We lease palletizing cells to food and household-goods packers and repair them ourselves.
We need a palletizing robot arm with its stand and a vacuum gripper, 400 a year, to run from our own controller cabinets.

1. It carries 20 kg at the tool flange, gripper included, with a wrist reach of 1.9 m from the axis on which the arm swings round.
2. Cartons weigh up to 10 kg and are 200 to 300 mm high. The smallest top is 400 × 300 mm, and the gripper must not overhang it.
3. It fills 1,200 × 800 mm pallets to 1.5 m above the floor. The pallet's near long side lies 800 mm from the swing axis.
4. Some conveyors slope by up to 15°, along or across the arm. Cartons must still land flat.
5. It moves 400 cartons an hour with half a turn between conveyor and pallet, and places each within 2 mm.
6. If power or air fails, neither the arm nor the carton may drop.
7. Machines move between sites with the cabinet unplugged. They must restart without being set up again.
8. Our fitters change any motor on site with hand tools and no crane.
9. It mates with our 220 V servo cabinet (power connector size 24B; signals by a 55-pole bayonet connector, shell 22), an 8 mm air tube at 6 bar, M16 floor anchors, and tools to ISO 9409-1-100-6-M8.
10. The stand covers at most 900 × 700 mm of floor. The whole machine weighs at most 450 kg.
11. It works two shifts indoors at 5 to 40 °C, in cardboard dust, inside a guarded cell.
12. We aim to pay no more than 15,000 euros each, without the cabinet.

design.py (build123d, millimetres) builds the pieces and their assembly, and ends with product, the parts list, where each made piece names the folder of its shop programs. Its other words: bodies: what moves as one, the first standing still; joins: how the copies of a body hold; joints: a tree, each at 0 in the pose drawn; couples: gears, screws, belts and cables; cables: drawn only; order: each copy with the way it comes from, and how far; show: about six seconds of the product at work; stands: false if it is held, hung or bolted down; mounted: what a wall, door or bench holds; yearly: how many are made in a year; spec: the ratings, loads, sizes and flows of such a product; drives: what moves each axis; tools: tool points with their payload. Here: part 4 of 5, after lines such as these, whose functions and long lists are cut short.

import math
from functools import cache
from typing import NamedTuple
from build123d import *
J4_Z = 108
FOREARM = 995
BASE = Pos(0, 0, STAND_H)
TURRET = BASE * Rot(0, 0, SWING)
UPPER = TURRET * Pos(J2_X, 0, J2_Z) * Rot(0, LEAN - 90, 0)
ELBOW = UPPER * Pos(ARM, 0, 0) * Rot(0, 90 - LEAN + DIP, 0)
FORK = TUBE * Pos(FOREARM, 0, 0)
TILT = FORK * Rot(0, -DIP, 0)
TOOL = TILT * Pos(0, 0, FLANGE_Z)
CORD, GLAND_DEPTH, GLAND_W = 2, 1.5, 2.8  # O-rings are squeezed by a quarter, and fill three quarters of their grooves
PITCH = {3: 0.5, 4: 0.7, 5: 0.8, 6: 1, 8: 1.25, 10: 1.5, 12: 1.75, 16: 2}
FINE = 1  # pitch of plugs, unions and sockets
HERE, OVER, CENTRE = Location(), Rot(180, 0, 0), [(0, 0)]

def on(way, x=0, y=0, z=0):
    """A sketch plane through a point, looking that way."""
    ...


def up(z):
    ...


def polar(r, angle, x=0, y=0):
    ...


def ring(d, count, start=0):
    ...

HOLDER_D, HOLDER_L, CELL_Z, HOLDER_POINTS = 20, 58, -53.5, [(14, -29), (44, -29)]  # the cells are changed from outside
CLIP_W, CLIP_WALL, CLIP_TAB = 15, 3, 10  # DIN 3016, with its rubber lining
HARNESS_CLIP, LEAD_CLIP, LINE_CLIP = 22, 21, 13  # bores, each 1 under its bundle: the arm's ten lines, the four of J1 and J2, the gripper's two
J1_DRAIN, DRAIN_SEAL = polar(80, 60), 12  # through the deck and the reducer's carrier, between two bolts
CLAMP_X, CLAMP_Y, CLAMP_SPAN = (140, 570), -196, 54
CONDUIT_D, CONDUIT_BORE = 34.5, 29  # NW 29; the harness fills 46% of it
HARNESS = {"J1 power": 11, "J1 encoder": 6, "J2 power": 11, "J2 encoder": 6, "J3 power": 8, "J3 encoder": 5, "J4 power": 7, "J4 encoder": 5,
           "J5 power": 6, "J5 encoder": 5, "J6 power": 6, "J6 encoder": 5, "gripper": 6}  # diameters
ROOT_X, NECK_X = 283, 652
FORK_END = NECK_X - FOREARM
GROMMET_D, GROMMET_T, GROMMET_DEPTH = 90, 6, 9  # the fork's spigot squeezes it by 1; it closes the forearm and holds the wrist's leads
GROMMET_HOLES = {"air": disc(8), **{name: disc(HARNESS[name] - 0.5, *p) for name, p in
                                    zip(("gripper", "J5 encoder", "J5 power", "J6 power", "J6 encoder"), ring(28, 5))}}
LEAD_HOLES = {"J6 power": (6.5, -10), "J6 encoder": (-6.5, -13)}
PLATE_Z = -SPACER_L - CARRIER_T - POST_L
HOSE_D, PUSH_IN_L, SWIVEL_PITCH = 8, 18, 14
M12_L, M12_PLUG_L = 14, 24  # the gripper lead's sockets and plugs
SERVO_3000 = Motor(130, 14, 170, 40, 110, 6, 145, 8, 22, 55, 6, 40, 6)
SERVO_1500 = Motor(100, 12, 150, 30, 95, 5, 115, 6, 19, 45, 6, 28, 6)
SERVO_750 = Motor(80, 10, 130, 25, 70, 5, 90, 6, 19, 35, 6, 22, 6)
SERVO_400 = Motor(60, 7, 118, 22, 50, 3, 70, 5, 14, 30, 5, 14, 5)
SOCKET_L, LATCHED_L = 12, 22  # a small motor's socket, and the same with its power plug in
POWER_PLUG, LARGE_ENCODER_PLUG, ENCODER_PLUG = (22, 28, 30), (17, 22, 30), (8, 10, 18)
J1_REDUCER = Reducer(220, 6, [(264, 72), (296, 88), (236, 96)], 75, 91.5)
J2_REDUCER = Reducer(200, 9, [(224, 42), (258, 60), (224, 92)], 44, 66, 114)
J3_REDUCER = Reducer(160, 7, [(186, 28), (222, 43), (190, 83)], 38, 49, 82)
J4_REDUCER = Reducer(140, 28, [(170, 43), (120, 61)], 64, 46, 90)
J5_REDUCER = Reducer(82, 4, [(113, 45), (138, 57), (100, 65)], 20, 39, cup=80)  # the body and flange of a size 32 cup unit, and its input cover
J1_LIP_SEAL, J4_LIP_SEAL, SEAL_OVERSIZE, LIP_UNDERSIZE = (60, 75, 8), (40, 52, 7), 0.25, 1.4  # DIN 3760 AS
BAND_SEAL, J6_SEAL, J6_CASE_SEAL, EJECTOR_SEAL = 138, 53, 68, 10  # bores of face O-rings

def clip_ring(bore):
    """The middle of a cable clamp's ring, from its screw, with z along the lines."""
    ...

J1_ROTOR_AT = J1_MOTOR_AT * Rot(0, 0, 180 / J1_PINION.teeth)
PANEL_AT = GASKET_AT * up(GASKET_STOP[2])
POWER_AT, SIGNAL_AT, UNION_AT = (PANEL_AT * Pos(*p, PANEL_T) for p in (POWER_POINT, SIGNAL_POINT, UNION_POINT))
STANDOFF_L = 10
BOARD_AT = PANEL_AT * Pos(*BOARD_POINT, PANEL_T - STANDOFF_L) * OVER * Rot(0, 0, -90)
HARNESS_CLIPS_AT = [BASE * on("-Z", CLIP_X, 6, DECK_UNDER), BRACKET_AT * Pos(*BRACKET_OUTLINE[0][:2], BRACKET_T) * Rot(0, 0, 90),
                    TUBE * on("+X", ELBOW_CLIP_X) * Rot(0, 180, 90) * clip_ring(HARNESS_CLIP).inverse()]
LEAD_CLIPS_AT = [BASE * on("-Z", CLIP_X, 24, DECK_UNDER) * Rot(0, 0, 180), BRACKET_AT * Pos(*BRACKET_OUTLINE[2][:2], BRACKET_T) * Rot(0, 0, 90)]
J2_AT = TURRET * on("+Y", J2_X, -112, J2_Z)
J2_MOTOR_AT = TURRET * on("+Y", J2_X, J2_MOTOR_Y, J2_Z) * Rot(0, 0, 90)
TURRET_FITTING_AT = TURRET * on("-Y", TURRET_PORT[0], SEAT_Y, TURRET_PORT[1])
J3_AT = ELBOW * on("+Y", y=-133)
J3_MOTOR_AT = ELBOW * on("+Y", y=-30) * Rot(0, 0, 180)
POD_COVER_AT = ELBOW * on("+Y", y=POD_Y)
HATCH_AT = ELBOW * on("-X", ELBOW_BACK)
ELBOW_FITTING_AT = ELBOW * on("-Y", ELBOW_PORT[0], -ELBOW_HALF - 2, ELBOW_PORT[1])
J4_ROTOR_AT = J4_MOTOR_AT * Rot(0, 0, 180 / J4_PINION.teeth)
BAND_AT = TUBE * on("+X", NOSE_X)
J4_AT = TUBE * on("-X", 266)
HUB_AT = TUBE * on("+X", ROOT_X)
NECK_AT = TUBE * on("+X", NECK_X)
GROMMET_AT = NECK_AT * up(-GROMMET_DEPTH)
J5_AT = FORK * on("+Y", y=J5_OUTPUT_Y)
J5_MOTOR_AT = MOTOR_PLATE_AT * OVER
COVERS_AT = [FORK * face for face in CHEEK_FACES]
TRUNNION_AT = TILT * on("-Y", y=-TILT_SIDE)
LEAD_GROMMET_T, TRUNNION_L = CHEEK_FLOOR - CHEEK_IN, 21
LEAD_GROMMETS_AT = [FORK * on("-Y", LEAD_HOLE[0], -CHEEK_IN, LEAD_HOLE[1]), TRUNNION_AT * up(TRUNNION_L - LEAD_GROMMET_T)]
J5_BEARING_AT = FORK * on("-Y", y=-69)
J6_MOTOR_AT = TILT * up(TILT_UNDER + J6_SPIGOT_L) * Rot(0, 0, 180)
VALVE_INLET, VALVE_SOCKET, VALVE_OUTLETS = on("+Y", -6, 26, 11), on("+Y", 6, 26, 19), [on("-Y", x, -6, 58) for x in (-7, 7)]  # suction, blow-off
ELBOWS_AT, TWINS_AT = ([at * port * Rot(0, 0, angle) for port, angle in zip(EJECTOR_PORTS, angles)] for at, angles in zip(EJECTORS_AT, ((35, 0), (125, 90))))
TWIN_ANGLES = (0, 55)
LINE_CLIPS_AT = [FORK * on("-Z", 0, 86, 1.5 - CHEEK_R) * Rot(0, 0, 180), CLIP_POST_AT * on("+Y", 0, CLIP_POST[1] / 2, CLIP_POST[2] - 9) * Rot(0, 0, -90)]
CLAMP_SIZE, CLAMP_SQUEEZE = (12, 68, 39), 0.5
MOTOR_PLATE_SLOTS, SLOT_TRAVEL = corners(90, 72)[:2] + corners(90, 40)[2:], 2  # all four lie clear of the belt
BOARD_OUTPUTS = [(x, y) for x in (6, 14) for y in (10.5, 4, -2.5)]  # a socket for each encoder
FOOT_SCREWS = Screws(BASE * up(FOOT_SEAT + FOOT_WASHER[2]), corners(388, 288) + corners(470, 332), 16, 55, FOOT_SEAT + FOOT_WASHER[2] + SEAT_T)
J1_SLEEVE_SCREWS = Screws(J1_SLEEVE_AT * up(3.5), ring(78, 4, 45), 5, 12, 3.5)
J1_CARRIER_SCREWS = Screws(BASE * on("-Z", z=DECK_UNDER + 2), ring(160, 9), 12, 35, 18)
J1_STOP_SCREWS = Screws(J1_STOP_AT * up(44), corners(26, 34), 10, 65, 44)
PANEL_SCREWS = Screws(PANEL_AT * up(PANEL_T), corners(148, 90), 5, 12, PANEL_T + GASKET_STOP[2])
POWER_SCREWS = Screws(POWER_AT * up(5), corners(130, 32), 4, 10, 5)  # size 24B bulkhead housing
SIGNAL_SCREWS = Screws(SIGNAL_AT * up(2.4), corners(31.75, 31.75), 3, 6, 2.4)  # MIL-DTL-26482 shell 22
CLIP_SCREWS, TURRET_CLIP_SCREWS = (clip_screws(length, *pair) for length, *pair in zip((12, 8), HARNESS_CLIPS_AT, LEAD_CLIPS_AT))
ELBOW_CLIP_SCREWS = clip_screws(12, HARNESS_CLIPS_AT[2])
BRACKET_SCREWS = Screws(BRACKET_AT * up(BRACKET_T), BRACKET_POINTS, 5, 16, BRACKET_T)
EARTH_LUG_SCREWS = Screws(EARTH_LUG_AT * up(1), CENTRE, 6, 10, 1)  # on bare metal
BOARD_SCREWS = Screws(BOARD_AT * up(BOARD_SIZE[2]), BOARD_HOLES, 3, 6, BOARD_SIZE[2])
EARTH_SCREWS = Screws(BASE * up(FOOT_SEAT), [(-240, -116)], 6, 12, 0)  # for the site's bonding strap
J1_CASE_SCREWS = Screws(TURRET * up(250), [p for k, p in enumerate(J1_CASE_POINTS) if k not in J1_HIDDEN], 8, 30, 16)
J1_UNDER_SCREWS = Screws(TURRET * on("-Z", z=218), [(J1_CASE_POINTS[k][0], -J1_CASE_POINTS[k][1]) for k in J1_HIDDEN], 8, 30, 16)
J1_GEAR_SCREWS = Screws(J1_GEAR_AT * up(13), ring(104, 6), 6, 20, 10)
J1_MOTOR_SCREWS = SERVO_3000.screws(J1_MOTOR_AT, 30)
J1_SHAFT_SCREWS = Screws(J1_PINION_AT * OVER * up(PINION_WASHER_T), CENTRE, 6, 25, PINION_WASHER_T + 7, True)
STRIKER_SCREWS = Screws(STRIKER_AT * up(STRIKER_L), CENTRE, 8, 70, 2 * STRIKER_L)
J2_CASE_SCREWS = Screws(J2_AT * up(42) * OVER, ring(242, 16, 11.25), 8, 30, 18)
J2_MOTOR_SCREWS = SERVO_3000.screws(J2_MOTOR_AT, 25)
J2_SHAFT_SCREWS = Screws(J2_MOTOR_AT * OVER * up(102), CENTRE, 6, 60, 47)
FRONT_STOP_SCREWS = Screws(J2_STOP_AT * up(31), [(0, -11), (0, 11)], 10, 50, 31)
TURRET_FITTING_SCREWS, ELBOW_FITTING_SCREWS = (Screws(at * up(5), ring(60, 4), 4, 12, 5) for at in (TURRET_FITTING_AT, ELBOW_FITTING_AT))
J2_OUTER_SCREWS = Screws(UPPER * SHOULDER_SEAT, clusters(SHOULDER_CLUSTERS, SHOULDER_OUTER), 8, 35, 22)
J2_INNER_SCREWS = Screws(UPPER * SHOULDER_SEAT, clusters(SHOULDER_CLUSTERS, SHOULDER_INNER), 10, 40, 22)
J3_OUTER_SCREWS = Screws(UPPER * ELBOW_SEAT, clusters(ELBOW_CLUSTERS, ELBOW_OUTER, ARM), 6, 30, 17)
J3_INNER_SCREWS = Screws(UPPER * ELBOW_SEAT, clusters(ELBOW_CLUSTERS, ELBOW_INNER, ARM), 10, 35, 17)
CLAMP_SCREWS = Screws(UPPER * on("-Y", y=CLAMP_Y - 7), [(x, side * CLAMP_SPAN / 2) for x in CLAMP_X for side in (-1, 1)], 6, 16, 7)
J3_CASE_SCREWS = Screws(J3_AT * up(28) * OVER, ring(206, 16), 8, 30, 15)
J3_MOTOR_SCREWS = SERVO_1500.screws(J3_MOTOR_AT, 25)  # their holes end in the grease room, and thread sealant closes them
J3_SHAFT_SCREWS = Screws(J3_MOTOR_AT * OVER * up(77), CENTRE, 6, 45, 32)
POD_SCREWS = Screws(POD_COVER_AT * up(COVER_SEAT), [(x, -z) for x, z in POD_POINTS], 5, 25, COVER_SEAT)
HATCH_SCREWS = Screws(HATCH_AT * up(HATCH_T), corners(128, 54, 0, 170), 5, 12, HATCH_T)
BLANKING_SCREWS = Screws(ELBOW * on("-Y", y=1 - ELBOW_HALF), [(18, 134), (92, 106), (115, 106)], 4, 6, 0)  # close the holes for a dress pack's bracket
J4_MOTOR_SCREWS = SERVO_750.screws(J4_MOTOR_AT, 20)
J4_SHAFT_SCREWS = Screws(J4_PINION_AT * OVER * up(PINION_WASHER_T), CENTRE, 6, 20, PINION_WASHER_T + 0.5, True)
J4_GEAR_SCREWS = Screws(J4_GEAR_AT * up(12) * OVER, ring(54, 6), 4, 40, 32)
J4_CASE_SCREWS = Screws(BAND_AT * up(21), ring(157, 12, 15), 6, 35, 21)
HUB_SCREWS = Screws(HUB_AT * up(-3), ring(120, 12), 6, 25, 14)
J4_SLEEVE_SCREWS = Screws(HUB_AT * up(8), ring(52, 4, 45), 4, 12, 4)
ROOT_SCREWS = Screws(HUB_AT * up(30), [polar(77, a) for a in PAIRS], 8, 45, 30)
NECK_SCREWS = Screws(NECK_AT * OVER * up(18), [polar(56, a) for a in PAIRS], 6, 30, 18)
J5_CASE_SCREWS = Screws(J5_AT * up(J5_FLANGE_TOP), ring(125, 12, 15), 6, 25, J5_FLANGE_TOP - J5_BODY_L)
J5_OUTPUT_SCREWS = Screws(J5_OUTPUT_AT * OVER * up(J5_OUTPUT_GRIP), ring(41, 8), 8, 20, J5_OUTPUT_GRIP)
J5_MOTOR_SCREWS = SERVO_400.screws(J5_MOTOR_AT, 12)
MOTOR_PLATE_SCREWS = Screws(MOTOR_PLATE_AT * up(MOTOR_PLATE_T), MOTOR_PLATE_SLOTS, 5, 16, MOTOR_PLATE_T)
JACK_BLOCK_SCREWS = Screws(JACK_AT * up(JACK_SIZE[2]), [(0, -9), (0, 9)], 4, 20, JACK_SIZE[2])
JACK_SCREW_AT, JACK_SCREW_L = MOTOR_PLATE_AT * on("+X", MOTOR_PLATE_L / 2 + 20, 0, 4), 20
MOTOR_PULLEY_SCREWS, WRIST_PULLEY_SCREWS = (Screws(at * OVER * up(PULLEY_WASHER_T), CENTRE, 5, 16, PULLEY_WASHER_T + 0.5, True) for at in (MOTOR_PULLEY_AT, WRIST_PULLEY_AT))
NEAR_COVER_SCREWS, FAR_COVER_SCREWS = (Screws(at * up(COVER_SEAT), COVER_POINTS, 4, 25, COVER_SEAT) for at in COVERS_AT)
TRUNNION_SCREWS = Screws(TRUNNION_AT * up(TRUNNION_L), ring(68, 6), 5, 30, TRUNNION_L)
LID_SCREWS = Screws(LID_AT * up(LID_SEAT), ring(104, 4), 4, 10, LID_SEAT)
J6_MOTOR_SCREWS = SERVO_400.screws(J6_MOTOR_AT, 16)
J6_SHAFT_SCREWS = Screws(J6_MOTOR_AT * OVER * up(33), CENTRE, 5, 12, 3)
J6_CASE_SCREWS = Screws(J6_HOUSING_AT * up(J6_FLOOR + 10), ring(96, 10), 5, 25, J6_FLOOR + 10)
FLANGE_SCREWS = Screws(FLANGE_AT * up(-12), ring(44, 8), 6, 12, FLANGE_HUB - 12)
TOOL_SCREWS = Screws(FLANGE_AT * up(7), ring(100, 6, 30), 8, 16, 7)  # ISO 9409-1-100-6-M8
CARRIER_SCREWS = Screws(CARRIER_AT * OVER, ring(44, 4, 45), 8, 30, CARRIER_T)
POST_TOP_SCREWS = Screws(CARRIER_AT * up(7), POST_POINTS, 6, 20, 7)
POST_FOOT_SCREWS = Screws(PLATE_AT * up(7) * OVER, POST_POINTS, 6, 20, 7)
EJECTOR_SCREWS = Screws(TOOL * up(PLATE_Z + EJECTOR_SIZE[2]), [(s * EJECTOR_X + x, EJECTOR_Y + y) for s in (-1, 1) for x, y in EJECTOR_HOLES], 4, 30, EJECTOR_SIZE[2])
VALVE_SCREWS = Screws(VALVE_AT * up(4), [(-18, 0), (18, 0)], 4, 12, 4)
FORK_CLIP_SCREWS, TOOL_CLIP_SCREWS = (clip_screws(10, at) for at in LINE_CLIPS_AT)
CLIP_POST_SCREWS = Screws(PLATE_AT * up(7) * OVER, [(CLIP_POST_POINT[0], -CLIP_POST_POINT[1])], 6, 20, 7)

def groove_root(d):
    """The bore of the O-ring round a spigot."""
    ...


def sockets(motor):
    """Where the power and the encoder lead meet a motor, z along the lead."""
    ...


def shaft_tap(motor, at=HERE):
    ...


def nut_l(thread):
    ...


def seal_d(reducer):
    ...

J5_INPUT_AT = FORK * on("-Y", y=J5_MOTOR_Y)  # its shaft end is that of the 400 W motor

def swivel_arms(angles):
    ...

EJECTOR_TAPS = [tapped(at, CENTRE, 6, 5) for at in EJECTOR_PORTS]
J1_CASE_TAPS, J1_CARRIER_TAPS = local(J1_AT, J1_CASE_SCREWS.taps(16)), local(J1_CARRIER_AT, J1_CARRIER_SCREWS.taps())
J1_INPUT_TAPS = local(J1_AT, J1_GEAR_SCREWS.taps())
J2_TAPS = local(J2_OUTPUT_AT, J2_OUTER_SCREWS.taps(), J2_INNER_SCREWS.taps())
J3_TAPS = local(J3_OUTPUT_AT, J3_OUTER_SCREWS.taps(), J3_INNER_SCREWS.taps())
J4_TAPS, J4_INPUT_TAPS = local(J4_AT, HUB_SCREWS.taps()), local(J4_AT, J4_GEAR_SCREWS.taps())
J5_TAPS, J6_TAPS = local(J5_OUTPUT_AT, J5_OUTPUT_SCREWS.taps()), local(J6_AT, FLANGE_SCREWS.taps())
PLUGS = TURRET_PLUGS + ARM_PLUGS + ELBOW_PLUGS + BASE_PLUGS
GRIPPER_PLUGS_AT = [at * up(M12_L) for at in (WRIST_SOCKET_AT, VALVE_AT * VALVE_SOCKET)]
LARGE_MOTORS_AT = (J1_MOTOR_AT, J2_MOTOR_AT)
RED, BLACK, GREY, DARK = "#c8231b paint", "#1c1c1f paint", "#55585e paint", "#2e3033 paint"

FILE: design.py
SCREWS = {
    "Foot screw": FOOT_SCREWS, "J1 sleeve screw": J1_SLEEVE_SCREWS, "J1 stop screw": J1_STOP_SCREWS, "Connector plate screw": PANEL_SCREWS,
    "Power connector screw": POWER_SCREWS, "Signal connector screw": SIGNAL_SCREWS, "Fork clip screw": FORK_CLIP_SCREWS, "Tool clip screw": TOOL_CLIP_SCREWS,
    "Clip bracket screw": BRACKET_SCREWS, "Turret clip screw": TURRET_CLIP_SCREWS, "Elbow clip screw": ELBOW_CLIP_SCREWS,
    "Harness clip screw": CLIP_SCREWS, "Earth lug screw": EARTH_LUG_SCREWS, "Board screw": BOARD_SCREWS, "Earth screw": EARTH_SCREWS,
    "J1 carrier screw": J1_CARRIER_SCREWS, "J1 case screw": J1_CASE_SCREWS, "J1 under screw": J1_UNDER_SCREWS, "J1 gear screw": J1_GEAR_SCREWS,
    "Striker screw": STRIKER_SCREWS, "J1 motor screw": J1_MOTOR_SCREWS, "J1 shaft screw": J1_SHAFT_SCREWS, "J2 case screw": J2_CASE_SCREWS,
    "J2 motor screw": J2_MOTOR_SCREWS, "J2 shaft screw": J2_SHAFT_SCREWS, "Front stop screw": FRONT_STOP_SCREWS,
    "Turret fitting screw": TURRET_FITTING_SCREWS, "J2 outer screw": J2_OUTER_SCREWS, "J2 inner screw": J2_INNER_SCREWS, "J3 outer screw": J3_OUTER_SCREWS,
    "J3 inner screw": J3_INNER_SCREWS, "Clamp screw": CLAMP_SCREWS, "J3 case screw": J3_CASE_SCREWS,
    "Elbow fitting screw": ELBOW_FITTING_SCREWS, "Blanking screw": BLANKING_SCREWS, "J3 motor screw": J3_MOTOR_SCREWS, "J3 shaft screw": J3_SHAFT_SCREWS,
    "Motor cover screw": POD_SCREWS, "Rear cover screw": HATCH_SCREWS, "J4 motor screw": J4_MOTOR_SCREWS, "J4 shaft screw": J4_SHAFT_SCREWS,
    "J4 gear screw": J4_GEAR_SCREWS, "J4 case screw": J4_CASE_SCREWS, "J4 hub screw": HUB_SCREWS, "J4 sleeve screw": J4_SLEEVE_SCREWS, "Root screw": ROOT_SCREWS,
    "Neck screw": NECK_SCREWS, "J5 case screw": J5_CASE_SCREWS, "J5 output screw": J5_OUTPUT_SCREWS, "Motor plate screw": MOTOR_PLATE_SCREWS,
    "Jack block screw": JACK_BLOCK_SCREWS, "J5 motor screw": J5_MOTOR_SCREWS, "Motor pulley screw": MOTOR_PULLEY_SCREWS, "Wrist pulley screw": WRIST_PULLEY_SCREWS,
    "Near cover screw": NEAR_COVER_SCREWS, "Far cover screw": FAR_COVER_SCREWS, "Trunnion screw": TRUNNION_SCREWS, "Lid screw": LID_SCREWS,
    "J6 motor screw": J6_MOTOR_SCREWS, "J6 shaft screw": J6_SHAFT_SCREWS, "J6 case screw": J6_CASE_SCREWS, "Flange screw": FLANGE_SCREWS, "Tool screw": TOOL_SCREWS,
    "Carrier screw": CARRIER_SCREWS, "Post top screw": POST_TOP_SCREWS, "Post foot screw": POST_FOOT_SCREWS, "Ejector screw": EJECTOR_SCREWS, "Valve screw": VALVE_SCREWS,
    "Clip post screw": CLIP_POST_SCREWS}
BLACK_SCREWS = ("Foot screw", "J1 stop screw", "Striker screw", "Front stop screw", "Tool screw")


def point(at, x=0, y=0, z=0):
    return [round(v, 3) for v in (at * Pos(x, y, z)).position]


def way(at, x=0, y=0, z=0):
    return [round(v, 6) for v in ((at * Pos(x, y, z)).position - at.position).normalized()]


def shift(at, x=0, y=0, z=0):
    return [b - a for a, b in zip(point(at), point(at, x, y, z))]


def threads(*patterns):
    return [{"male": False, "d": h.tap, "pitch": h.pitch, "from": point(h.at, *p), "to": point(h.at, *p, -h.thread)} for h in patterns for p in h.points]


def fine_thread(male, d, at, length):
    return {"male": male, "d": d, "pitch": FINE, "from": point(at), "to": point(at, z=-length)}


def coarse_thread(d, length):
    return {**fine_thread(True, d, HERE, length), "pitch": PITCH[d]}


def unit(name, grams, finish="steel", material="steel", taps=()):
    return {"bought": name, "grams": grams, "finish": finish, "material": material, "threads": list(taps)}


def servo(joint, rating, brake, motor, case_grams, rotor_grams):
    name = f"AC servo motor 220 V {rating}, 3000 rpm (4500 at most), {motor.size} flange, with 24 V brake of {brake} N m and 17-bit absolute encoder"
    power, encoder = sockets(motor)
    plugs = ([fine_thread(True, POWER_PLUG[0], power, 10), fine_thread(True, LARGE_ENCODER_PLUG[0], encoder, 10)] if motor.size > 100
             else [fine_thread(True, ENCODER_PLUG[0], encoder * up(SOCKET_L), SOCKET_L / 2)])
    return {f"{joint} motor": unit(name, case_grams, "#141416 paint", taps=plugs), f"{joint} rotor": unit(name, rotor_grams, taps=threads(shaft_tap(motor)))}


def circular_plug(kind, plug, rating, grams):
    thread = plug[0]
    return unit(f"keyed circular {kind} plug M{thread}, {rating}, IP65, with coupling nut", grams, "aluminium", "aluminium", [fine_thread(False, thread, HERE, nut_l(thread))])


def cable_clamp(bore, grams):
    return unit(f"rubber-lined cable clamp DIN 3016, {bore} x {CLIP_W}", grams, "zinc steel")


def o_ring(bore):
    return {"bought": f"ORING {bore:g}x{CORD}", "material": "rubber NBR"}


def key(motor):
    return unit(f"parallel key DIN 6885 A {motor.key}x{motor.key}x{motor.key_l}", round(motor.key ** 2 * motor.key_l / 130))


J1_RATIO, J2_RATIO, J3_RATIO, WAVE_RATIO = 51, 171, 153, 50
J1_UNIT = f"hollow cycloidal reducer {J1_RATIO}:1, 1200 N m, with angular-contact main bearings and lip seal"
J2_UNIT = f"two-stage cycloidal reducer size 160, {J2_RATIO}:1, 1570 N m, with angular-contact main bearings and lip seal"
J3_UNIT = f"two-stage cycloidal reducer size 80, {J3_RATIO}:1, 780 N m, with angular-contact main bearings and lip seal"
J4_UNIT = f"hollow strain wave reducer size 40, {WAVE_RATIO}:1, 137 N m, with crossed roller bearing and lip seal"
J5_UNIT = f"cup-type strain wave reducer size 32, {WAVE_RATIO}:1, 99 N m (281 peak), sealed, with input shaft and crossed roller bearing"
J6_UNIT = f"cup-type strain wave reducer size 25, {WAVE_RATIO}:1, 51 N m (127 peak), with crossed roller bearing and lip seal"
BALL_BEARING = "sealed ball bearing 6816, 80 x 100 x 10"
BOUGHT = {
    **servo("Large", "3 kW, 9.55 N m", 15, SERVO_3000, 7500, 2400),
    **servo("J3", "1.5 kW, 4.9 N m", 8, SERVO_1500, 4600, 1200), **servo("J4", "750 W, 2.39 N m", 3.2, SERVO_750, 2300, 700),
    **servo("Wrist", "400 W, 1.27 N m", 1.5, SERVO_400, 1300, 330),
    "J1 reducer case": unit(J1_UNIT, 10500, taps=threads(*J1_CASE_TAPS)), "J1 reducer carrier": unit(J1_UNIT, 12500, taps=threads(*J1_CARRIER_TAPS)),
    "J1 reducer input": unit(J1_UNIT, 1400, taps=threads(*J1_INPUT_TAPS)),
    "J2 reducer case": unit(J2_UNIT, 6500), "J2 reducer output": unit(J2_UNIT, 14000, taps=threads(*J2_TAPS)), "J2 input gear": unit(J2_UNIT, 800),
    "J3 reducer case": unit(J3_UNIT, 4500), "J3 reducer output": unit(J3_UNIT, 7200, taps=threads(*J3_TAPS)), "J3 input gear": unit(J3_UNIT, 450),
    "J4 reducer case": unit(J4_UNIT, 1900), "J4 reducer output": unit(J4_UNIT, 2700, taps=threads(*J4_TAPS)),
    "J4 wave generator": unit(J4_UNIT, 800, taps=threads(*J4_INPUT_TAPS)),
    "J5 reducer case": unit(J5_UNIT, 2300), "J5 reducer output": unit(J5_UNIT, 850, taps=threads(*J5_TAPS)),
    "J5 wave generator": unit(J5_UNIT, 550, taps=threads(shaft_tap(SERVO_400))),
    "J6 reducer case": unit(J6_UNIT, 950), "J6 reducer output": unit(J6_UNIT, 350, taps=threads(*J6_TAPS)), "J6 wave generator": unit(J6_UNIT, 260),
    "Bearing inner ring": unit(BALL_BEARING, 70), "Bearing outer ring": unit(BALL_BEARING, 80),
    "J1 lip seal": unit("radial shaft seal 60 x 75 x 8 with dust lip", 20, "black rubber", "rubber NBR"),
    "J4 lip seal": unit("radial shaft seal 40 x 52 x 7 with dust lip", 10, "black rubber", "rubber NBR"),
    "J1 carrier O-ring": o_ring(groove_root(J1_REDUCER.output)), "J2 output O-ring": o_ring(J2_REDUCER.face_seal), "J3 output O-ring": o_ring(J3_REDUCER.face_seal),
    "J4 output O-ring": o_ring(J4_REDUCER.face_seal), "J4 sleeve O-ring": o_ring(J4_LIP_SEAL[0]), "Band O-ring": o_ring(BAND_SEAL),

    "J6 O-ring": o_ring(J6_SEAL), "J6 case O-ring": o_ring(J6_CASE_SEAL), "J1 drain O-ring": o_ring(DRAIN_SEAL), "Ejector O-ring": o_ring(EJECTOR_SEAL),
    **{f"J{k} case O-ring": o_ring(groove_root(seal_d(r))) for k, r in enumerate((J1_REDUCER, J2_REDUCER, J3_REDUCER, J4_REDUCER, J5_REDUCER), 1)},
    "Large motor O-ring": o_ring(groove_root(SERVO_3000.spigot)), "J3 motor O-ring": o_ring(groove_root(SERVO_1500.spigot)), "J4 motor O-ring": o_ring(groove_root(SERVO_750.spigot)),
    "Large key": key(SERVO_3000), "J3 key": key(SERVO_1500), "J4 key": key(SERVO_750), "Wrist key": key(SERVO_400),
    "Base dowel": {"bought": "ISO2338 8x40"}, "Forearm dowel": {"bought": "ISO2338 6x16"}, "Tool dowel": {"bought": "ISO2338 8x16"},
    "Jack screw": {"bought": f"ISO4762 M4x{JACK_SCREW_L}"}, "Standoff": {"bought": f"STANDOFF M3x{STANDOFF_L}"}, "Gasket stop": {"bought": "ISO7089 M6"},
    "Grease plug": unit("screw plug DIN 908 M10x1 with bonded seal", 8, "zinc steel", taps=[fine_thread(True, 10, HERE, 6.5)]),
    "Foot washer": {"bought": "ISO7089 M16", "finish": "blackened steel"},
    "Sole seat": unit("steel-filled epoxy levelling resin, 160 MPa, poured in place", 40, "black plastic", "epoxy"),
    "Harness clip": cable_clamp(HARNESS_CLIP, 19), "Lead clip": cable_clamp(LEAD_CLIP, 18), "Line clip": cable_clamp(LINE_CLIP, 13),
    "Sleeve bush": unit("press-in edge protection bush for a 52 mm bore", 5, "black plastic", "PA6"), "Earth lug": unit("crimp ring terminal M6, 4 mm2", 2, "nickel", "copper"),
    "Lead grommet": unit("slit two-cable grommet for a 40 mm hole in an 8 mm wall, IP54", 20, "black rubber", "rubber NBR"),
    "Belt": unit("toothed belt HTD 590-5M-10", 20, "black rubber", "rubber CR"),
    "Motor plug": circular_plug("power", POWER_PLUG, "500 V 46 A", 45),
    "Large encoder plug": circular_plug("signal", LARGE_ENCODER_PLUG, "8 poles, screened, 60 V 3 A", 28),
    "Encoder plug": circular_plug("signal", ENCODER_PLUG, "8 poles, screened, 30 V 1.5 A", 4),
    "J3 plug": unit("keyed latching power plug, 500 V 30 A, IP65", 12, "black plastic", "PA6"),
    "Small plug": unit("keyed latching power plug, 400 V 15 A, IP65", 5, "black plastic", "PA6"),
    "Wrist socket": unit("panel socket M12, 8 poles, 30 V 2 A, M14x1", 20, "nickel", "brass", [fine_thread(True, 14, HERE, PUSH_IN_L), fine_thread(True, 12, up(M12_L), 10)]),
    "Gripper plug": unit("keyed plug M12, 8 poles, 30 V 2 A, with coupling nut", 14, "black plastic", "PA6", [fine_thread(False, 12, HERE, 8)]),
    "Swivel elbow": unit("push-in swivel elbow M6 for 8 mm tube", 16, "nickel", "brass", [coarse_thread(6, 5)]),
    "Twin elbow": unit("push-in double swivel elbow M6 for 8 mm tube", 28, "nickel", "brass", [coarse_thread(6, 5)]),
    "Conduit fitting": unit("flanged conduit fitting NW 29, with liner", 50, "#222327 plastic", "PA6"),
    "Power connector": unit("heavy-duty connector size 24B, bulkhead housing, 500 V modules: three of 2 x 70 A, one of 3 x 40 A, a double one of 20 x 16 A", 420, "grey paint", "aluminium"),
    "Signal connector": unit("keyed bayonet receptacle MIL-DTL-26482 22-55, 55 x 7.5 A", 60, "aluminium", "aluminium"),
    "Air union": unit("push-in bulkhead union for 8 mm tube, M14x1", 25, "nickel", "brass", [fine_thread(True, 14, HERE, 18)]),
    "Union nut": unit("bulkhead nut M14x1", 4, "nickel", "brass", [fine_thread(False, 14, up(4), 4)]),
    "Cell holder": unit("panel holder M20x1 for one AA cell, with twin lead and plug", 12, "black plastic", "PA6",
                        [fine_thread(True, HOLDER_D, HERE, 12), fine_thread(False, 16, up(3), 8)]),
    "Holder nut": unit("lock nut M20x1", 1, "black plastic", "PA6", [fine_thread(False, HOLDER_D, up(4), 4)]),
    "Holder cap": unit("screw cap of the panel holder, with sprung contact", 4, "black plastic", "PA6", [fine_thread(True, 16, up(3), 6)]),
    "Cell": unit("primary cell ER14505 3.6 V 2.4 Ah", 19, "#1f6fb8 plastic"),
    "Ejector": unit("multi-stage vacuum ejector 6 bar, 180 l/min, with non-return valve, blow-off check valve that opens at 2 bar, and silencer", 130, DARK, "aluminium", threads(*EJECTOR_TAPS)),
    "Valve": unit("valve terminal 24 V 3 W: two 3/2 solenoid valves (suction normally open, blow-off normally closed) and two vacuum switches", 220, DARK, "aluminium",
                  [fine_thread(True, 12, VALVE_SOCKET * up(M12_L), 10)])}


def copies(*names):
    """Copies by name: all screws of a set, the one copy of a piece, or the copy that is named."""
    found = []
    for name in names:
        count = len(SCREWS[name].points) if name in SCREWS else 1
        found += [name] if name[0] == "@" or name.rpartition("-")[2].isdigit() else [f"{name}-{k + 1}" for k in range(count)]
    return found


def some(name, *numbers):
    return [f"{name}-{k}" for k in numbers]


ARM_BUFFERS = some("J2 buffer", 1, 2) + some("J3 buffer", 1, 2)
BODIES = {
    "base": copies("Base"),
    "turret": copies("Turret", "J1 reducer case", "J1 case O-ring", "J1 case screw", "J1 under screw", "Bearing outer ring-1", "J1 lip seal", "Striker", "Striker screw",
                     "Large motor-1", "J1 motor screw", "J2 reducer case", "J2 case O-ring", "J2 case screw", "Large motor-2", "J2 motor screw", "Front stop screw",
                     "Stop cap", "Conduit fitting-1", "Turret fitting screw", *some("Large motor O-ring", 1, 2), *some("Grease plug", 1, 2, 3),
                     *some("Motor plug", 1, 2), *some("Large encoder plug", 1, 2), "J2 stop block", "Buffer", "Clip bracket", "Clip bracket screw", "Harness clip-2",
                     "Lead clip-2", "Turret clip screw"),
    "J1 centre gear": copies("J1 centre gear", "J1 reducer input", "J1 gear screw", "Bearing inner ring-1"),
    "J1 rotor": copies("Large rotor-1", "Large key-1", "J1 pinion", "Pinion washer-1", "J1 shaft screw"),
    "J2 rotor": copies("Large rotor-2", "Large key-2", "J2 input gear", "J2 shaft screw"),
    "upper arm": copies("Upper arm", "J2 reducer output", "J2 output O-ring", "J3 reducer output", "J3 output O-ring", "J2 outer screw", "J2 inner screw",
                        "J3 outer screw", "J3 inner screw", *ARM_BUFFERS, "Clamp screw", *some("Conduit clamp", 1, 2), *some("Grease plug", 4, 5)),
    "elbow": copies("Elbow housing", "J3 reducer case", "J3 case O-ring", "J3 case screw", "Conduit fitting-2", "Elbow fitting screw", "Blanking screw", "J3 motor",
                    "J3 motor O-ring", "J3 motor screw", "Motor cover", "Motor cover screw", "Rear cover", "Rear cover screw", "J4 motor", "J4 motor O-ring",
                    "J4 motor screw", "J4 lip seal", "Band", "Band O-ring", "J4 reducer case", "J4 case O-ring", "J4 case screw", *some("Grease plug", 6, 7, 8, 9),
                    "J3 plug", "Small plug-1", *some("Encoder plug", 1, 2), "Harness clip-3", "Elbow clip screw"),
    "J3 rotor": copies("J3 rotor", "J3 key", "J3 input gear", "J3 shaft screw"),
    "J4 rotor": copies("J4 rotor", "J4 key", "J4 pinion", "Pinion washer-2", "J4 shaft screw"),
    "J4 gear": copies("J4 gear", "J4 wave generator", "J4 gear screw"),
    "forearm": copies("Forearm tube", "J4 reducer output", "J4 hub", "J4 hub screw", "J4 sleeve", "J4 sleeve screw", "Root screw", "Neck screw", "Wrist fork",
                      "J5 reducer case", "J5 case O-ring", "J5 case screw", "Motor plate", "Motor plate screw", "Jack block", "Jack block screw", "Jack screw",
                      "Wrist motor-1", "J5 motor screw", "Belt", "Near cover screw", "Far cover screw", "Bearing outer ring-2", *some("Wrist cover", 1, 2),
                      "J4 output O-ring", "J4 sleeve O-ring", "Neck grommet", *some("Forearm dowel", 1, 2), "Small plug-2", "Encoder plug-3", "Air union-2",
                      "Lead grommet-1", "Wrist socket", "Gripper plug-1", "Line clip-1", "Fork clip screw"),
    "J5 rotor": copies("Wrist rotor-1", "Wrist key-1", "Motor pulley", "Pulley washer-1", "Motor pulley screw"),
    "J5 pulley": copies("J5 wave generator", "Wrist key-3", "Wrist pulley", "Pulley washer-2", "Wrist pulley screw"),
    "tilt body": copies("Tilt body", "J5 reducer output", "J5 output screw", "Trunnion", "Trunnion screw", "Bearing inner ring-2", "Tilt lid", "Lid screw",
                        "J6 housing", "Wrist motor-2", "J6 motor screw", "J6 reducer case", "J6 case screw", "J6 O-ring", "J6 case O-ring", "Small plug-3",
                        "Encoder plug-4", "Lead grommet-2"),
    "J6 rotor": copies("Wrist rotor-2", "Wrist key-2", "J6 wave generator", "J6 shaft screw"),
    "tool": copies("Tool flange", "J6 reducer output", "Flange screw", "Tool spacer", "Tool screw", "Tool dowel", "Tool carrier", "Carrier screw", "Post top screw",
                   "Post foot screw", "Vacuum plate", "Foam seal", "Ejector screw", "Valve", "Valve screw", *some("Post", 1, 2, 3, 4), *some("Ejector", 1, 2),
                   *some("Ejector O-ring", 1, 2), "Orifice sheet", *some("Swivel elbow", 1, 2, 3, 4), *some("Twin elbow", 1, 2), "Gripper plug-2", "Line clip-2",
                   "Tool clip screw", "Clip post", "Clip post screw")}
RAIL_ENDS = {"Long rail": [(1, 4), (2, 3)] * 2, "Short rail": [(3, 4), (1, 2)] * 2}
MOTOR_PLUGS = {"J3 motor-1": ("J3 plug-1", "Encoder plug-1"), "J4 motor-1": ("Small plug-1", "Encoder plug-2"),
               "Wrist motor-1": ("Small plug-2", "Encoder plug-3"), "Wrist motor-2": ("Small plug-3", "Encoder plug-4")}
JOINS = [
    *[[f"Pedestal leg-{k}", other, "weld"] for k in (1, 2, 3, 4) for other in (f"Pedestal shoe-{k}", "Pedestal top-1")],  # MIG fillets
    *[[f"{rail}-{k}", f"Pedestal leg-{n}", "weld"] for rail, ends in RAIL_ENDS.items() for k, pair in enumerate(ends, 1) for n in pair],
    *[[buffer, "J1 stop block-1", "glue"] for buffer in some("J1 buffer", 1, 2)], ["Buffer-1", "J2 stop block-1", "glue"],
    *[[buffer, "Upper arm-1", "glue"] for buffer in ARM_BUFFERS],
    *[[plug, motor, "snap"] for motor, (plug, _) in MOTOR_PLUGS.items()], ["Sleeve bush-1", "J1 sleeve-1", "press"],
    *[[f"Standoff-{k}", "Connector plate-1", "press"] for k in (1, 2)],  # self-clinching
    *[[f"Base dowel-{k}", "Pedestal top-1", "press"] for k in (1, 2)],
    ["Forearm dowel-1", "J4 hub-1", "press"], ["Forearm dowel-2", "Wrist fork-1", "press"], ["Tool dowel-1", "Tool flange-1", "press"],
    ["J1 lip seal-1", "Turret-1", "press"], ["J1 lip seal-2", "J1 reducer carrier-1", "press"], ["J4 lip seal-1", "Elbow housing-1", "press"],
    ["Bearing inner ring-1", "J1 centre gear-1", "press"], ["Bearing outer ring-2", "Wrist fork-1", "press"],  # the other ring of each slides
    ["Stop cap-1", "Turret-1", "glue"], ["Orifice sheet-1", "Vacuum plate-1", "glue"], ["Foam seal-1", "Orifice sheet-1", "glue"]]


def hinge(name, carrier, moves, at, limits=None, pose=0):
    joint = {"name": name, "type": "hinge", "on": carrier, "moves": moves, "at": point(at), "axis": way(at, z=1)}
    return {**joint, "range": [limit - pose for limit in limits]} if limits else joint


def reducer_couple(follows, drive, ratio, *between):
    return {"follows": follows, "drive": drive, "ratio": ratio, "between": copies(*between), "unit": True}


def drive(joint, motor, rotor, torque, peak, speed):
    return {"joint": joint, "by": copies(motor, rotor), "rated": torque, "peak": peak, "speed": speed, "brake": True}


# ---------------------------------------------------------------- order of assembly
def put(names, at=None, travel=0):
    """A step: the pieces come from `travel` along the z axis of `at`."""
    step = {"put": copies(*([names] if isinstance(names, str) else names))}
    return {**step, "from": way(at, z=travel), "travel": abs(travel)} if travel else step


def screw_in(*names):
    return [put(name, SCREWS[name].at, SCREWS[name].length + 5) for name in names]


def screw_in_beside(name):
    """Screws that are laid into the forearm's pockets from the side."""
    s = SCREWS[name]
    return [{"put": [f"{name}-{k}"], "path": [shift(s.at, z=s.length + 1), shift(s.at, *polar(90, math.degrees(math.atan2(y, x))))]}
            for k, (x, y) in enumerate(s.points, 1)]


def group(name, *steps):
    return {"group": name, "steps": list(steps)}


def motor_group(name, motor, rotor, at, key_copy, *fittings):
    """A motor with its key, with what goes onto its spigot and shaft, and with its leads if it will lie inside a link."""
    plugs = [{"put": [plug], "path": [shift(at, z=-SOCKET_L), shift(at, y=40)]} for plug in MOTOR_PLUGS.get(*copies(motor), ())]
    return group(name, put([motor, rotor]), put(key_copy, at * on("+X"), 80), *[put(piece, at, -130) for piece in fittings], *plugs)


J5_DRIVE = copies("Motor plate", "Wrist motor-1", "Wrist rotor-1", "Wrist key-1", "Motor pulley", "J5 motor screw", *MOTOR_PLUGS["Wrist motor-1"])
ORDER = [
    put(some("Pedestal shoe", 1, 2, 3, 4)), put(some("Pedestal leg", 1, 2, 3, 4), BASE, 50), put(some("Long rail", 3, 4) + some("Short rail", 3, 4), BASE, 320),
    put(some("Long rail", 1, 2) + some("Short rail", 1, 2), BASE, 100), put("Pedestal top", BASE, 50),
    {**put(some("Sole seat", 1, 2, 3, 4)), "in_place": "poured"}, put(some("Base dowel", 1, 2), BASE, 40),
    group("J1 reducer", put(["J1 reducer case", "J1 reducer carrier", "J1 reducer input"]), put("J1 case O-ring", BASE, 40), put("J1 carrier O-ring", BASE, -20),
          put(["J1 lip seal-2", "J1 drain O-ring"], BASE, -20), put("J1 centre gear", BASE, 30), *screw_in("J1 gear screw"),
          put(["Bearing inner ring-1", "Bearing outer ring-1"], BASE, 30)),
    group("turret", put("Turret"), put("J1 lip seal", BASE, -110), put("@J1 reducer", BASE, -110), *screw_in("J1 case screw", "J1 under screw"),
          put("Striker", BASE, -100), *screw_in("Striker screw")),
    group("connector plate", put("Connector plate"), put(some("Standoff", 1, 2), PANEL_AT, 20), put("Air union", PANEL_AT, 50), put("Union nut", PANEL_AT, -30),
          put(some("Cell holder", 1, 2), PANEL_AT, 70), put(some("Holder nut", 1, 2), PANEL_AT, -70), put(["Power connector", "Signal connector"], PANEL_AT, 40),
          *screw_in("Power connector screw", "Signal connector screw"), put("Battery board", PANEL_AT, -30), *screw_in("Board screw")),
    group("base", put("Base"), put("J1 sleeve", BASE, 30), *screw_in("J1 sleeve screw"), put("Sleeve bush", BASE, 15),
          put("J1 stop block", BASE, 30), *screw_in("J1 stop screw"),
          put(some("J1 buffer", 1, 2), BASE, 50), put("@turret", BASE, 200), *screw_in("J1 carrier screw"), put("Connector gasket", PANEL_AT, 30),
          put(some("Gasket stop", 1, 2, 3, 4), PANEL_AT, 30), put("@connector plate", PANEL_AT, 80), *screw_in("Connector plate screw"),
          put(["Harness clip-1", "Lead clip-1", "Earth lug"], BASE, -140), *screw_in("Harness clip screw", "Earth lug screw")),
    put("@base", BASE, 60), put(some("Foot washer", *range(1, 9)), BASE, 20), *screw_in("Foot screw", "Earth screw"),
    put(some("Cell", 1, 2), PANEL_AT, 70), put(some("Holder cap", 1, 2), PANEL_AT, 20),
    group("turret clips", put("Clip bracket"), put(["Harness clip-2", "Lead clip-2"], BASE, 30), *screw_in("Turret clip screw")),
    {"put": ["@turret clips"], "path": [shift(TURRET, z=2), shift(TURRET, y=140)]}, *screw_in("Clip bracket screw"),
    motor_group("J1 drive", "Large motor-1", "Large rotor-1", J1_ROTOR_AT, "Large key-1", "Large motor O-ring-1", "J1 pinion", "Pinion washer-1", "J1 shaft screw"),
    put("@J1 drive", BASE, 350), put("J1 motor screw", BASE, 240),
    group("J2 reducer", put(["J2 reducer case", "J2 reducer output"]), put("J2 case O-ring", J2_AT, 40), put("J2 output O-ring", J2_AT, -20)),
    put("@J2 reducer", J2_AT, -160), *screw_in("J2 case screw"),
    motor_group("J2 drive", "Large motor-2", "Large rotor-2", J2_MOTOR_AT, "Large key-2", "Large motor O-ring-2", "J2 input gear", "J2 shaft screw"),
    put("@J2 drive", J2_AT, 300), put("J2 motor screw", J2_AT, 240),
    *[put([f"Motor plug-{k}", f"Large encoder plug-{k}"], at * on("+Y"), 40) for k, at in enumerate(LARGE_MOTORS_AT, 1)],
    put(["J2 stop block", "Stop cap", "Conduit fitting-1"], J2_AT, -60), put("Buffer-1", J2_AT, -60),
    *screw_in("Front stop screw", "Turret fitting screw"),
    group("upper arm", put("Upper arm"), *[{"put": [f"Conduit clamp-{k}"], "path": [shift(UPPER, x=34 * side), shift(UPPER, y=-80)]}
                                           for k, side in ((1, -1), (2, 1))], *screw_in("Clamp screw"),
          put(ARM_BUFFERS, J2_AT, 60)),
    put("@upper arm", J2_AT, -100), *screw_in("J2 inner screw", "J2 outer screw"),
    group("J3 reducer", put(["J3 reducer case", "J3 reducer output"]), put("J3 case O-ring", J3_AT, 50), put("J3 output O-ring", J3_AT, -20)),
    motor_group("J3 drive", "J3 motor", "J3 rotor", J3_MOTOR_AT, "J3 key", "J3 motor O-ring", "J3 input gear", "J3 shaft screw"),
    motor_group("J4 drive", "J4 motor", "J4 rotor", J4_ROTOR_AT, "J4 key", "J4 motor O-ring", "J4 pinion", "Pinion washer-2", "J4 shaft screw"),
    group("J4 reducer", put(["J4 reducer case", "J4 reducer output", "J4 wave generator"]), put("J4 case O-ring", J4_AT, 40), put("J4 gear", J4_AT, 30),
          *screw_in("J4 gear screw")),
    group("elbow", put("Elbow housing"), {"put": ["Harness clip-3"], "path": [shift(ELBOW, y=10), shift(ELBOW, x=-40, z=-60), shift(ELBOW, y=160)]},
          *screw_in("Elbow clip screw"), put("@J3 reducer", J3_AT, -80), *screw_in("J3 case screw"), put("@J3 drive", J3_AT, 260), *screw_in("J3 motor screw"),
          put("J4 lip seal", BAND_AT, 100), put("Band O-ring", BAND_AT, 30), put("Band", BAND_AT, 30), put("@J4 reducer", BAND_AT, 150), *screw_in("J4 case screw"),
          put("@J4 drive", J4_AT, 320), *screw_in("J4 motor screw"), put("J4 output O-ring", HUB_AT, 40), put("J4 hub", HUB_AT, 40), *screw_in("J4 hub screw"),
          put("J4 sleeve O-ring", HUB_AT, 20), put("J4 sleeve", HUB_AT, 180), *screw_in("J4 sleeve screw"),
          put("Forearm dowel-1", HUB_AT, 30), put("Conduit fitting-2", J3_AT, -50), *screw_in("Elbow fitting screw", "Blanking screw")),
    put("@elbow", J3_AT, 100), *screw_in("J3 inner screw", "J3 outer screw"),
    group("J5 reducer", put(["J5 reducer case", "J5 reducer output", "J5 wave generator"]), put("J5 case O-ring", J5_AT, -40),
          put("Wrist key-3", J5_INPUT_AT * on("+X"), 80), *[put(piece, J5_AT, 40) for piece in ("Wrist pulley", "Pulley washer-2", "Wrist pulley screw")]),
    motor_group("J5 motor", "Wrist motor-1", "Wrist rotor-1", J5_MOTOR_AT, "Wrist key-1", "Motor pulley"),
    group("J5 drive", put("Motor plate"), put("@J5 motor", J5_MOTOR_AT, 60), *screw_in("J5 motor screw")),
    motor_group("J6 motor", "Wrist motor-2", "Wrist rotor-2", J6_MOTOR_AT, "Wrist key-2"),
    group("J6 drive", put("J6 housing"), put("J6 O-ring", TILT, 20), put("@J6 motor", TILT, 60), *screw_in("J6 motor screw"),
          put("J6 wave generator", TILT, -70), *screw_in("J6 shaft screw")),
    group("J6 reducer", put(["J6 reducer case", "J6 reducer output"]), put("J6 case O-ring", TILT, 20)),
    group("wrist", put("Wrist fork"), put(["Bearing inner ring-2", "Bearing outer ring-2"], J5_BEARING_AT, 60), put("Tilt body", FORK * on("+X"), 180),
          put("@J5 reducer", J5_AT, 70), *screw_in("J5 case screw", "J5 output screw"), put("Trunnion", TRUNNION_AT, 70), *screw_in("Trunnion screw"),
          put("@J6 drive", TILT, -170), put("@J6 reducer", TILT, -60), *screw_in("J6 case screw"), put("Tool flange", TILT, -30),
          *screw_in("Flange screw"), put("Tool dowel", TILT, -30), put(some("Lead grommet", 1, 2), TRUNNION_AT, 50),
          put("@J5 drive", J5_AT, 190), put("Jack block", J5_AT, 50), *screw_in("Jack block screw"),
          # The belt goes on slack, with the drive slid in; the jack screw tensions it, and only then are the plate's screws tightened.
          {**put("Belt", J5_AT, 30), "aside": dict.fromkeys(J5_DRIVE, shift(FORK, x=SLOT_TRAVEL))}, put("Pulley washer-1", J5_AT, 30), *screw_in("Motor pulley screw"),
          {"put": ["Jack screw-1"], "path": [shift(FORK, x=18), shift(FORK, y=50)]}, *screw_in("Motor plate screw"),
          put(["Air union-2", "Wrist socket"], J5_AT, 100), put(["Forearm dowel-2", "Neck grommet"], NECK_AT, -30), put("Forearm tube", NECK_AT, -40),
          *screw_in_beside("Neck screw")),
    put("@wrist", HUB_AT, 60), *screw_in_beside("Root screw"),
    *[put(f"Grease plug-{k}", at, 30) for k, (at, wall) in enumerate(PLUGS, 1)],
    put("Motor cover", POD_COVER_AT, 50), put("Rear cover", HATCH_AT, 100), put("Wrist cover-1", COVERS_AT[0], 40), put("Wrist cover-2", COVERS_AT[1], 40),
    put("Tilt lid", TILT, 30), *screw_in("Motor cover screw", "Rear cover screw", "Near cover screw", "Far cover screw", "Lid screw"),
    group("tool carrier", put("Tool carrier"), put(some("Post", 1, 2, 3, 4), TOOL, -40), *screw_in("Post top screw")),
    group("vacuum plate", put("Vacuum plate"), put(some("Ejector O-ring", 1, 2), TOOL, 20), put(some("Ejector", 1, 2) + ["Valve", "Clip post"], TOOL, 40),
          *screw_in("Ejector screw", "Valve screw", "Clip post screw"), put(some("Swivel elbow", 1, 2) + some("Twin elbow", 1, 2), ELBOWS_AT[0], 90),
          put(some("Swivel elbow", 3, 4), TOOL, 40), put("Orifice sheet", TOOL, -20)),
    put("Tool spacer", TOOL, -30), *screw_in("Tool screw"), put("@tool carrier", TOOL, -30), *screw_in("Carrier screw"), put("@vacuum plate", TOOL, -80),
    *screw_in("Post foot screw"), put("Foam seal", TOOL, -30),
    *[put(f"Gripper plug-{k}", at, 80) for k, at in enumerate(GRIPPER_PLUGS_AT, 1)], *[put(f"Line clip-{k}", at, 40) for k, at in enumerate(LINE_CLIPS_AT, 1)],
    *screw_in("Fork clip screw", "Tool clip screw")]

# ---------------------------------------------------------------- cables and hoses
# Supply, from the controller's cabinet (6 kVA), through the base's two connectors:
#   310 V bus, six servo amplifiers: J1 and J2 17 A (46 peak), J3 9.4 A (28), J4 4 A (12), J5 and J6 2.4 A (7.2); each by its motor's power cable, with earth
#   24 V 5 A: six brakes, by a pair in each power cable from a brake relay; the gripper's two valves (outputs) and two vacuum switches (inputs), by its 8-core lead
#   5 V 1.5 A: six absolute encoders, each by its encoder cable to its amplifier
#   3.6 V: two cells keep the encoders' turn counts, by the third pair of each encoder cable, which leaves the jacket in the base and plugs into the battery board;
#     the board's diodes bar charging, and its resistor holds a short to 36 mA
#   power connector: J1 and J2 on the six 70 A contacts, J3 on the three of 40 A; J4 to J6, six brake feeds and three returns on 18 of the twenty of 16 A
#   signal connector: the encoders' 5 V and data pairs (24 wires), 6 screens and the gripper's 8 cores on 38 of its 55 contacts
#   the cabinet has the breaker and each rail's fuse; its earth goes to the base by a screw of its own, and to each motor and the link that carries it
#   stop buttons and guard doors: two channels in the cabinet drop the main contactors and the brake relays
#   without current the suction valve is open and the gripper holds; without air the ejectors' non-return valves shut, and the switches stop the arm;
#     a leak can still empty a zone in less than 2 s, and the pressure switch and air tank against that are missing here
#   the blow-off line is vented at rest; a sprung check valve in each ejector shuts its zone off from that line and from the other zone
FRAMES = {"base": BASE, "turret": TURRET, "upper arm": UPPER, "elbow": ELBOW, "forearm": FORK, "tilt body": TILT, "tool": TOOL}
X, Y, Z = Vector(1, 0, 0), Vector(0, 1, 0), Vector(0, 0, 1)
ORANGE, CREAM, BLUE, JACKET = "#e8541c rubber", "#e2c9a0 rubber", "#1f45d6 rubber", "#232428 rubber"
PACKED = {"air": (-0.5, 2.5), "J3 power": (-6.5, -3.5), "J3 encoder": (-2, -8.5), "J4 power": (6, -5), "J4 encoder": (0.5, 9), "J5 power": (5.5, 6.5),
          "J5 encoder": (-4.5, 7.5), "J6 power": (-7.5, 3), "J6 encoder": (0, -4), "gripper": (8.5, 1),  # where each line lies in the harness, 23 across,
          "J1 power": (0, 5.5), "J2 power": (0, -5.5), "J1 encoder": (-7.5, 0), "J2 encoder": (7.5, 0)}  # and in the turret's bundle, 22 across
BACKUP_SOCKETS = {f"J{k} encoder": p for k, p in enumerate(BOARD_OUTPUTS, 1)}
POWER_PINS = {"J1 power": (-31, 0), "J2 power": (-13, 0), "J3 power": (7, 0), "J4 power": (23, 6), "J5 power": (29, -6), "J6 power": (36, 6)}
SIGNAL_PINS = {"gripper": (0, 0), **{f"J{k} encoder": p for k, p in enumerate(ring(16, 6), 1)}}


def via(body, *stations):
    """Stations on a body: (x, y, z), or (x, y, z, direction)."""
    at = FRAMES[body]
    return [(body, Vector(point(at, *s[:3])), Vector(way(at, *s[3])) if len(s) > 3 else None) for s in stations]


def out_of(body, at, z=0, sense=1):
    return [(body, Vector(point(at, z=z)), Vector(way(at, z=sense)))]


def into(body, at, z=0):
    return out_of(body, at, z, -1)


def aimed(route):
    """A station without a direction takes the one between its neighbours."""
    return [(body, p, d or ((route[k + 1][1] - p).normalized() + (p - route[k - 1][1]).normalized()).normalized()) for k, (body, p, d) in enumerate(route)]


def beside(route, name):
    """The way of one line in a bundle that follows the route without twist."""
    found, before, side = [], X, Vector(0, *PACKED[name])
    for body, p, d in aimed(route):
        side -= (before + d) * (side.dot(d) / (1 + before.dot(d)))
        found.append((body, p + side, d))
        before = d
    return found


def from_connector(name):
    """Where a lead leaves the back of its connector."""
    if name in POWER_PINS:
        return out_of("base", POWER_AT * Pos(*POWER_PINS[name]) * OVER, 14)
    return out_of("base", SIGNAL_AT * Pos(*SIGNAL_PINS[name]) * OVER, 14)


def lead(name, route):
    return from_connector(name) + beside(route, name) + (through_neck(name) if name in GROMMET_HOLES else [])


def clamped(body, at, bore, sense=1, apart=0):
    """Straight through a cable clamp."""
    return [station for z in (-8, 8) for station in out_of(body, at * clip_ring(bore) * Pos(apart, 0), sense * z, sense)]


def through_grommet(body, at, name, sense):
    return [station for z in (-2, LEAD_GROMMET_T + 2)[::sense] for station in out_of(body, at * Pos(*LEAD_HOLES[name]), z, sense)]


def through_neck(name):
    (x, y, _), = GROMMET_HOLES[name]
    return out_of("forearm", GROMMET_AT * Pos(x, y), GROMMET_T / 2)


def cable(d, finish, *routes):
    return {"d": d, "finish": finish, "through": [[body, point(Pos(p)), way(HERE, *toward)] for body, p, toward in aimed(sum(routes, []))]}


def motor_cables(joint, body, at, motor, trunk, *branches):
    """The power cable, the encoder cable, and the battery pair, which runs in the encoder cable's jacket from the base's clamp on."""
    finish, ends = (JACKET, (POWER_PLUG[2], LARGE_ENCODER_PLUG[2])) if motor.size > 100 else (ORANGE, (LATCHED_L, SOCKET_L + ENCODER_PLUG[2]))
    names = f"{joint} power", f"{joint} encoder"
    routes = [lead(name, trunk) + branch + into(body, at * socket, end) for name, socket, end, branch in zip(names, sockets(motor), ends, branches)]
    pair = cable(1.6, "red rubber", out_of("base", BOARD_AT * Pos(*BACKUP_SOCKETS[names[1]]), 7.6), routes[1][1:])
    return [cable(HARNESS[name], finish, route) for name, route in zip(names, routes)] + [pair]


def j6_branch(name, y, z):
    """Under the J5 motor, through the near cheek, and in a loop that takes J5's twist to the trunnion."""
    return (via("forearm", (-290, y, 4), (-240, y, -26, 0.5 * X - Z), (-190, y - 4, -86 + z), (-124 - z, y - 10, -74 + z))
            + through_grommet("forearm", LEAD_GROMMETS_AT[0], name, 1)
            + via("forearm", (-142, -110 + z, -40, -X), (-195, -110 + z, -40, -X), (-235, -114 + z, 0, Z), (-195, -118 + z, 40, X), (-45, -128 + z, 0, X - 0.3 * Z))
            + through_grommet("tilt body", LEAD_GROMMETS_AT[1], name, -1))


CONDUIT_Y = CLAMP_Y + (CONDUIT_D - CLAMP_SQUEEZE) / 2
LOWER_CONDUIT = (out_of("turret", TURRET_FITTING_AT, 8) + out_of("turret", TURRET_FITTING_AT, 30) + via("turret", (36, -197, 306), (142, -218, 314))
                 + via("upper arm", (-92, -208, -2), (20, -190, -5), (CLAMP_X[0] - 15, CONDUIT_Y, 0, X), (CLAMP_X[0] + 20, CONDUIT_Y, 0, X)))
UPPER_CONDUIT = (via("upper arm", (CLAMP_X[1] - 20, CONDUIT_Y, 0, X), (CLAMP_X[1] + 8, CONDUIT_Y, 0, X), (689, -206, 41))
                 + via("elbow", (-26, -220, 85), (9, -198, 149)) + into("elbow", ELBOW_FITTING_AT, 30) + into("elbow", ELBOW_FITTING_AT, 8))
LEADS_TO_TURRET = (clamped("base", LEAD_CLIPS_AT[0], LEAD_CLIP, -1) + via("base", (-50, 24, 62, X - 0.4 * Y), (12, 0, 128, Z)) + via("turret", (12, 0, 284, Z))
                   + clamped("turret", LEAD_CLIPS_AT[1], LEAD_CLIP))
TO_TURRET = (clamped("base", HARNESS_CLIPS_AT[0], HARNESS_CLIP) + via("base", (-66, -14, 74, X + 0.2 * Y), (-11.5, 0, 128, Z)) + via("turret", (-11.5, 0, 284, Z))
             + clamped("turret", HARNESS_CLIPS_AT[1], HARNESS_CLIP, -1))
TO_ELBOW = (TO_TURRET + LOWER_CONDUIT + UPPER_CONDUIT + into("elbow", ELBOW_FITTING_AT, -8) + via("elbow", (39, -50, 146, 0.2 * X + 0.55 * Y - Z))
            + clamped("elbow", HARNESS_CLIPS_AT[2], HARNESS_CLIP, -1))
TO_WRIST = TO_ELBOW + via("elbow", (128, 0, J4_Z, X)) + via("forearm", (ROOT_X + 20 - FOREARM, 0, 0, X), (FORK_END - 90, 0, 0, X))
# Between its two clips the loop must be long enough for a whole turn of J6 each way, which is to be tested. It is a wearing part, and unplugs at both ends.
TOOL_LOOP = via("tilt body", (36, 122, -90), (70, 196, -48), (88, 310, -86), (116, 334, -170)) + via("tool", (108, 276, -62), (76, 176, -16))


def tool_line(d, finish, start, apart, rise, end):
    """A line from the fork's neck, along the far cheek and in a loop round the wrist to the valve."""
    along = via("forearm", (-262, 168, -14 + rise, X - 0.3 * Z), (-130, 156, -80 + rise / 2))
    return cable(d, finish, start, along, clamped("forearm", LINE_CLIPS_AT[0], LINE_CLIP, -1, apart), [(body, p + 1.2 * apart * X, None) for body, p, _ in TOOL_LOOP],
                 clamped("tool", LINE_CLIPS_AT[1], LINE_CLIP, -1, apart), end)


def air_tube(outlet, inlet, *stations):
    """A tube between two push-in fittings on the gripper; the stations are heights above the vacuum plate."""
    between = via("tool", *[(x, y, PLATE_Z + z, *toward) for x, y, z, *toward in stations])
    return cable(HOSE_D, BLUE, out_of("tool", outlet, 8), out_of("tool", outlet, PUSH_IN_L), between, into("tool", inlet, PUSH_IN_L), into("tool", inlet, 8))


INNER_ARM, OUTER_ARM = swivel_arms(TWIN_ANGLES)
